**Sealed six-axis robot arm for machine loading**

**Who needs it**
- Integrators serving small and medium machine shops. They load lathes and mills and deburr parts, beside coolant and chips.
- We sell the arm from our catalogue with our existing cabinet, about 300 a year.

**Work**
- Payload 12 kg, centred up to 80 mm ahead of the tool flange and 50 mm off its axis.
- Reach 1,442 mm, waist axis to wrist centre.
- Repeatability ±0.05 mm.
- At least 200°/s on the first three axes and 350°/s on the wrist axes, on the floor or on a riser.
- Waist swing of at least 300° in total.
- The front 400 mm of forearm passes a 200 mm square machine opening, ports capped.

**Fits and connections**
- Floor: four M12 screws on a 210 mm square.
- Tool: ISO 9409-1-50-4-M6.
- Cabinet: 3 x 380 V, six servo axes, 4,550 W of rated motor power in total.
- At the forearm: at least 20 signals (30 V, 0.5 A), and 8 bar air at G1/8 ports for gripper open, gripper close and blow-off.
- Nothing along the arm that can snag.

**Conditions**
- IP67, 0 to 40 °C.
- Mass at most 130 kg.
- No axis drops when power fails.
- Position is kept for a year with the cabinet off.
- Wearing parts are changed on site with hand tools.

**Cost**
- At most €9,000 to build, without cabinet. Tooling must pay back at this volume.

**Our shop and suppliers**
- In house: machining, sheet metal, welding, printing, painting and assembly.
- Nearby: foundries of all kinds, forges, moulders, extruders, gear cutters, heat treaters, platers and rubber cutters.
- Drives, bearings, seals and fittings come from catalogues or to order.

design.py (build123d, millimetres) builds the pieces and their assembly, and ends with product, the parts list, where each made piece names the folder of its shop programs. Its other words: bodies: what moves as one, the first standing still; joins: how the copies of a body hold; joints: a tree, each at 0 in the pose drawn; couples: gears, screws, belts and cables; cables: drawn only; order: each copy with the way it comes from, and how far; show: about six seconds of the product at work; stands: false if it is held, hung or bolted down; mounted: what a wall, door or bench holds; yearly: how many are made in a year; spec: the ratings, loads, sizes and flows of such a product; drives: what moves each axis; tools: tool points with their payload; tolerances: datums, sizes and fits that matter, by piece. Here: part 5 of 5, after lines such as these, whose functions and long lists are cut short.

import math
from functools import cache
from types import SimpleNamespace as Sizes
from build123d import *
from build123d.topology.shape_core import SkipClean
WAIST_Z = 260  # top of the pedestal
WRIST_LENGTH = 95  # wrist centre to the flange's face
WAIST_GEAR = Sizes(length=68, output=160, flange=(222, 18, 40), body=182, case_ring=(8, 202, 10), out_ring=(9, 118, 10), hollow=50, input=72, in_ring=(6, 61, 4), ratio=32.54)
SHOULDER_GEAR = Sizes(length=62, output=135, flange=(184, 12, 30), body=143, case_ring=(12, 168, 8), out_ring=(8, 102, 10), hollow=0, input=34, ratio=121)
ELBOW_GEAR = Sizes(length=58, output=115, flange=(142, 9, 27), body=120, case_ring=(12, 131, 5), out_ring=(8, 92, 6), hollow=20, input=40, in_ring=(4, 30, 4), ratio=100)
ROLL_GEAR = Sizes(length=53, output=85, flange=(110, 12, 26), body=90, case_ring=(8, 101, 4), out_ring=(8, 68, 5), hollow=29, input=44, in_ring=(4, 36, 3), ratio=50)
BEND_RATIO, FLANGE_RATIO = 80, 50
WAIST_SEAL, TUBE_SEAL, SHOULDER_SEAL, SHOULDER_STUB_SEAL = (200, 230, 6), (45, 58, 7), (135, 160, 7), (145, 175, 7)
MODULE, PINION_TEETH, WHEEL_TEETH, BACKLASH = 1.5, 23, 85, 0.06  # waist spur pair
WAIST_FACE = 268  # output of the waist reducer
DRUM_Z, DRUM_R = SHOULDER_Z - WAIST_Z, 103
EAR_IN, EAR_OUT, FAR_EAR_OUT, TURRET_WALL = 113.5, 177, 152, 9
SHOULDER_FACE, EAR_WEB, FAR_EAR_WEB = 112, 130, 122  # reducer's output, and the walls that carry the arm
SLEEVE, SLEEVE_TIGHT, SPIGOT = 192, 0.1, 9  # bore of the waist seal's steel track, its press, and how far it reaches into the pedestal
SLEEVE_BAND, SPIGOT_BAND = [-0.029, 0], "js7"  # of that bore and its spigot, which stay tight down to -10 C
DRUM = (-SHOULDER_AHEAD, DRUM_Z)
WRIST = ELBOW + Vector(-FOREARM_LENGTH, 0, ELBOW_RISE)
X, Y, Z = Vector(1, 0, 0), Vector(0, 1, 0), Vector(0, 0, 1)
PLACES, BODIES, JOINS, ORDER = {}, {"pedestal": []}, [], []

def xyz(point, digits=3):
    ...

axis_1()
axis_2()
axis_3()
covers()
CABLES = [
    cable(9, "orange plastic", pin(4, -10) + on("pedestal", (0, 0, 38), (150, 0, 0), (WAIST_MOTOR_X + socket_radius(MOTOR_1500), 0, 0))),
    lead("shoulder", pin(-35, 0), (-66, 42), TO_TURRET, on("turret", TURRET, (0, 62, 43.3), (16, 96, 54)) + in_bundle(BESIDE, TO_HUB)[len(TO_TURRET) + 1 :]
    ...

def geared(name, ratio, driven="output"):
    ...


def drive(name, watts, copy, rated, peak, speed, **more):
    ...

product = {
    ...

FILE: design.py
    "couples": [
        geared("waist", WAIST_GEAR.ratio),
        {"follows": "waist rotor", "drive": "waist input", "ratio": -WHEEL_TEETH / PINION_TEETH, "between": ["Waist pinion-1", "Waist wheel-1"]},
        geared("shoulder", -SHOULDER_GEAR.ratio, "case"),
        geared("elbow", ELBOW_GEAR.ratio + 1, "case"),
        {"follows": "elbow rotor", "drive": "elbow input", "between": ["Elbow pulley-2", "Elbow pulley-1"], "belt": "Elbow belt-1"},
        geared("roll", -ROLL_GEAR.ratio),
        {"follows": "roll rotor", "drive": "roll input", "between": ["Roll motor pulley-1", "Roll pulley-1"], "belt": "Roll belt-1"},
        geared("bend", -BEND_RATIO),
        {"follows": "bend rotor", "drive": "bend input", "between": ["Wrist pulley-1", "Wrist pulley-2"], "belt": "Bend belt-1"},
        geared("flange", -FLANGE_RATIO),
        # The cross shaft lies on axis 5, so bending the wrist turns axis 6 by 1/50 of that angle; the controller takes this out
        {"follows": "cross shaft", "drive": "flange input", "ratio": -1, "between": ["Mitre gear-1", "Mitre gear-2"]},
        {"follows": "flange rotor", "drive": "cross shaft", "between": ["Wrist pulley-3", "Wrist pulley-4"], "belt": "Flange belt-1"},
    ],
    # The peaks are what motors and reducers give. The controller's load model limits acceleration so that the bearing of axis 4 sees 258 N m at most:
    # stretched out with 12 kg at 100 beyond the flange, to 11 rad/s2 on axis 1, 6.5 on axis 2 or 12.5 on axis 3, and to shares of these when they move together.
    "drives": [
        drive("waist", 1500, 1, 458, 1225, 245),
        drive("shoulder", 1500, 2, 490, 1225, 245),
        drive("elbow", 750, 1, 178, 430, 290),
        drive("roll", 400, 1, 51, 127, 435),
        drive("bend", 200, 1, 24, 51, 450),
        drive("flange", 200, 2, 17, 39, 705, **{"with": "bend"}),
    ],
    "tools": [{"on": "Tool flange-1", "at": xyz(WRIST - X * WRIST_LENGTH), "payload_kg": 12}],
    # Supply, all from the cabinet (3 x 380 V, 4.7 kW) through the robot cable and the base socket:
    # - six servo drives, 230 V three-phase. Axes 1 and 2: 9.5 A, 25 A peak, 1.5 mm2; axis 3: 4.8 A, 14 A peak, 1 mm2;
    #   axis 4: 2.8 A, 8.5 A peak, 0.75 mm2; axes 5 and 6: 1.6 A, 4.8 A peak, 0.5 mm2.
    # - 24 V 4 A for the six brakes, each switched by its drive's brake output (0.8, 0.8, 0.5, 0.3, 0.3 and 0.3 A).
    # - 5 V 0.2 A and a data pair for each encoder, from its drive.
    # - 3.6 V cells on the battery board (3.35 V behind their diodes), which keep the encoders' turn counts; its red lead joins them in the base socket.
    # Each motor has one orange sleeve with its phases, earth, brake pair and encoder pairs, in the order of the axes.
    # Those earths bond the links that carry motors; two green and yellow leads of 2.5 mm2 bond the pedestal and the turret, which has none.
    # The grey cable carries 24 user signals (30 V, 0.5 A), and the blue hoses air (8 bar), to the utility panel.
    # Of the socket's 81 contacts, 18 of 16 A take the phases, 12 the brakes, 24 the encoders and 24 the user signals; the earths share its earth contact.
    # The stop buttons on pendant and cabinet open both safe-torque-off channels of all drives and drop the brake supply.
    "cables": CABLES,
    # The roll belt lies round the harness, which is untied through the forearm's lid and drawn back to change it; the others need only their cover off.
    # The harness is laid up through the waist before that tie, clamp and deck lid are closed. The hub's clamp is shut on it outside the cheek, goes in
    # with it, and the cheek's clamp then sets the loop between two marks. It is drawn on through the elbow stub and the roll tube before the elbow clamp;
    # its last two ties are closed through the hood's opening and the forearm's lid. Its plugs are left out
    "order": ORDER,
    "show": [
        {"move": {"waist": 50, "shoulder": 45, "elbow": -5, "bend": 50}, "seconds": 1.4},
        {"move": {"shoulder": 60, "elbow": 0, "bend": 30, "flange": 180}, "seconds": 0.8},
        {"move": {"waist": 0, "shoulder": 5, "elbow": -30, "roll": 90, "bend": 70, "flange": 0}, "seconds": 1.2},
        {"move": {"waist": -120, "shoulder": 40, "elbow": -15, "roll": 0, "bend": 65, "flange": -180}, "seconds": 1.4},
        {"move": {"waist": 0, "shoulder": 0, "elbow": 0, "bend": 0, "flange": 0}, "seconds": 1.4},
    ],
    "stands": False,
    "mounted": ["Pedestal-1"],
    "tolerances": {
        "Turret": {"datums": [[0, WAIST_GEAR.output / 4, WAIST_FACE - WAIST_Z], [0, WAIST_GEAR.output / 2, 0], [DRUM[0], (EAR_IN + FAR_EAR_WEB) / 2, DRUM_Z + SHOULDER_STUB_SEAL[0] / 2]],
                   "features": [{"at": [0, (SLEEVE + SLEEVE_TIGHT) / 2, -SPIGOT / 2], "size": SPIGOT_BAND}]},
        "Waist sleeve": {"features": [{"at": [0, SLEEVE / 2, -SPIGOT / 2], "size": SLEEVE_BAND}]},
    },
    "spec": {"grams": 115000, "ip": 67, "watts": 4550, "mates": [["Tool flange-1", "PCD 50"], ["Pedestal-1", "holes 210"], ["Utility panel-1", "G1/8"]]},
}
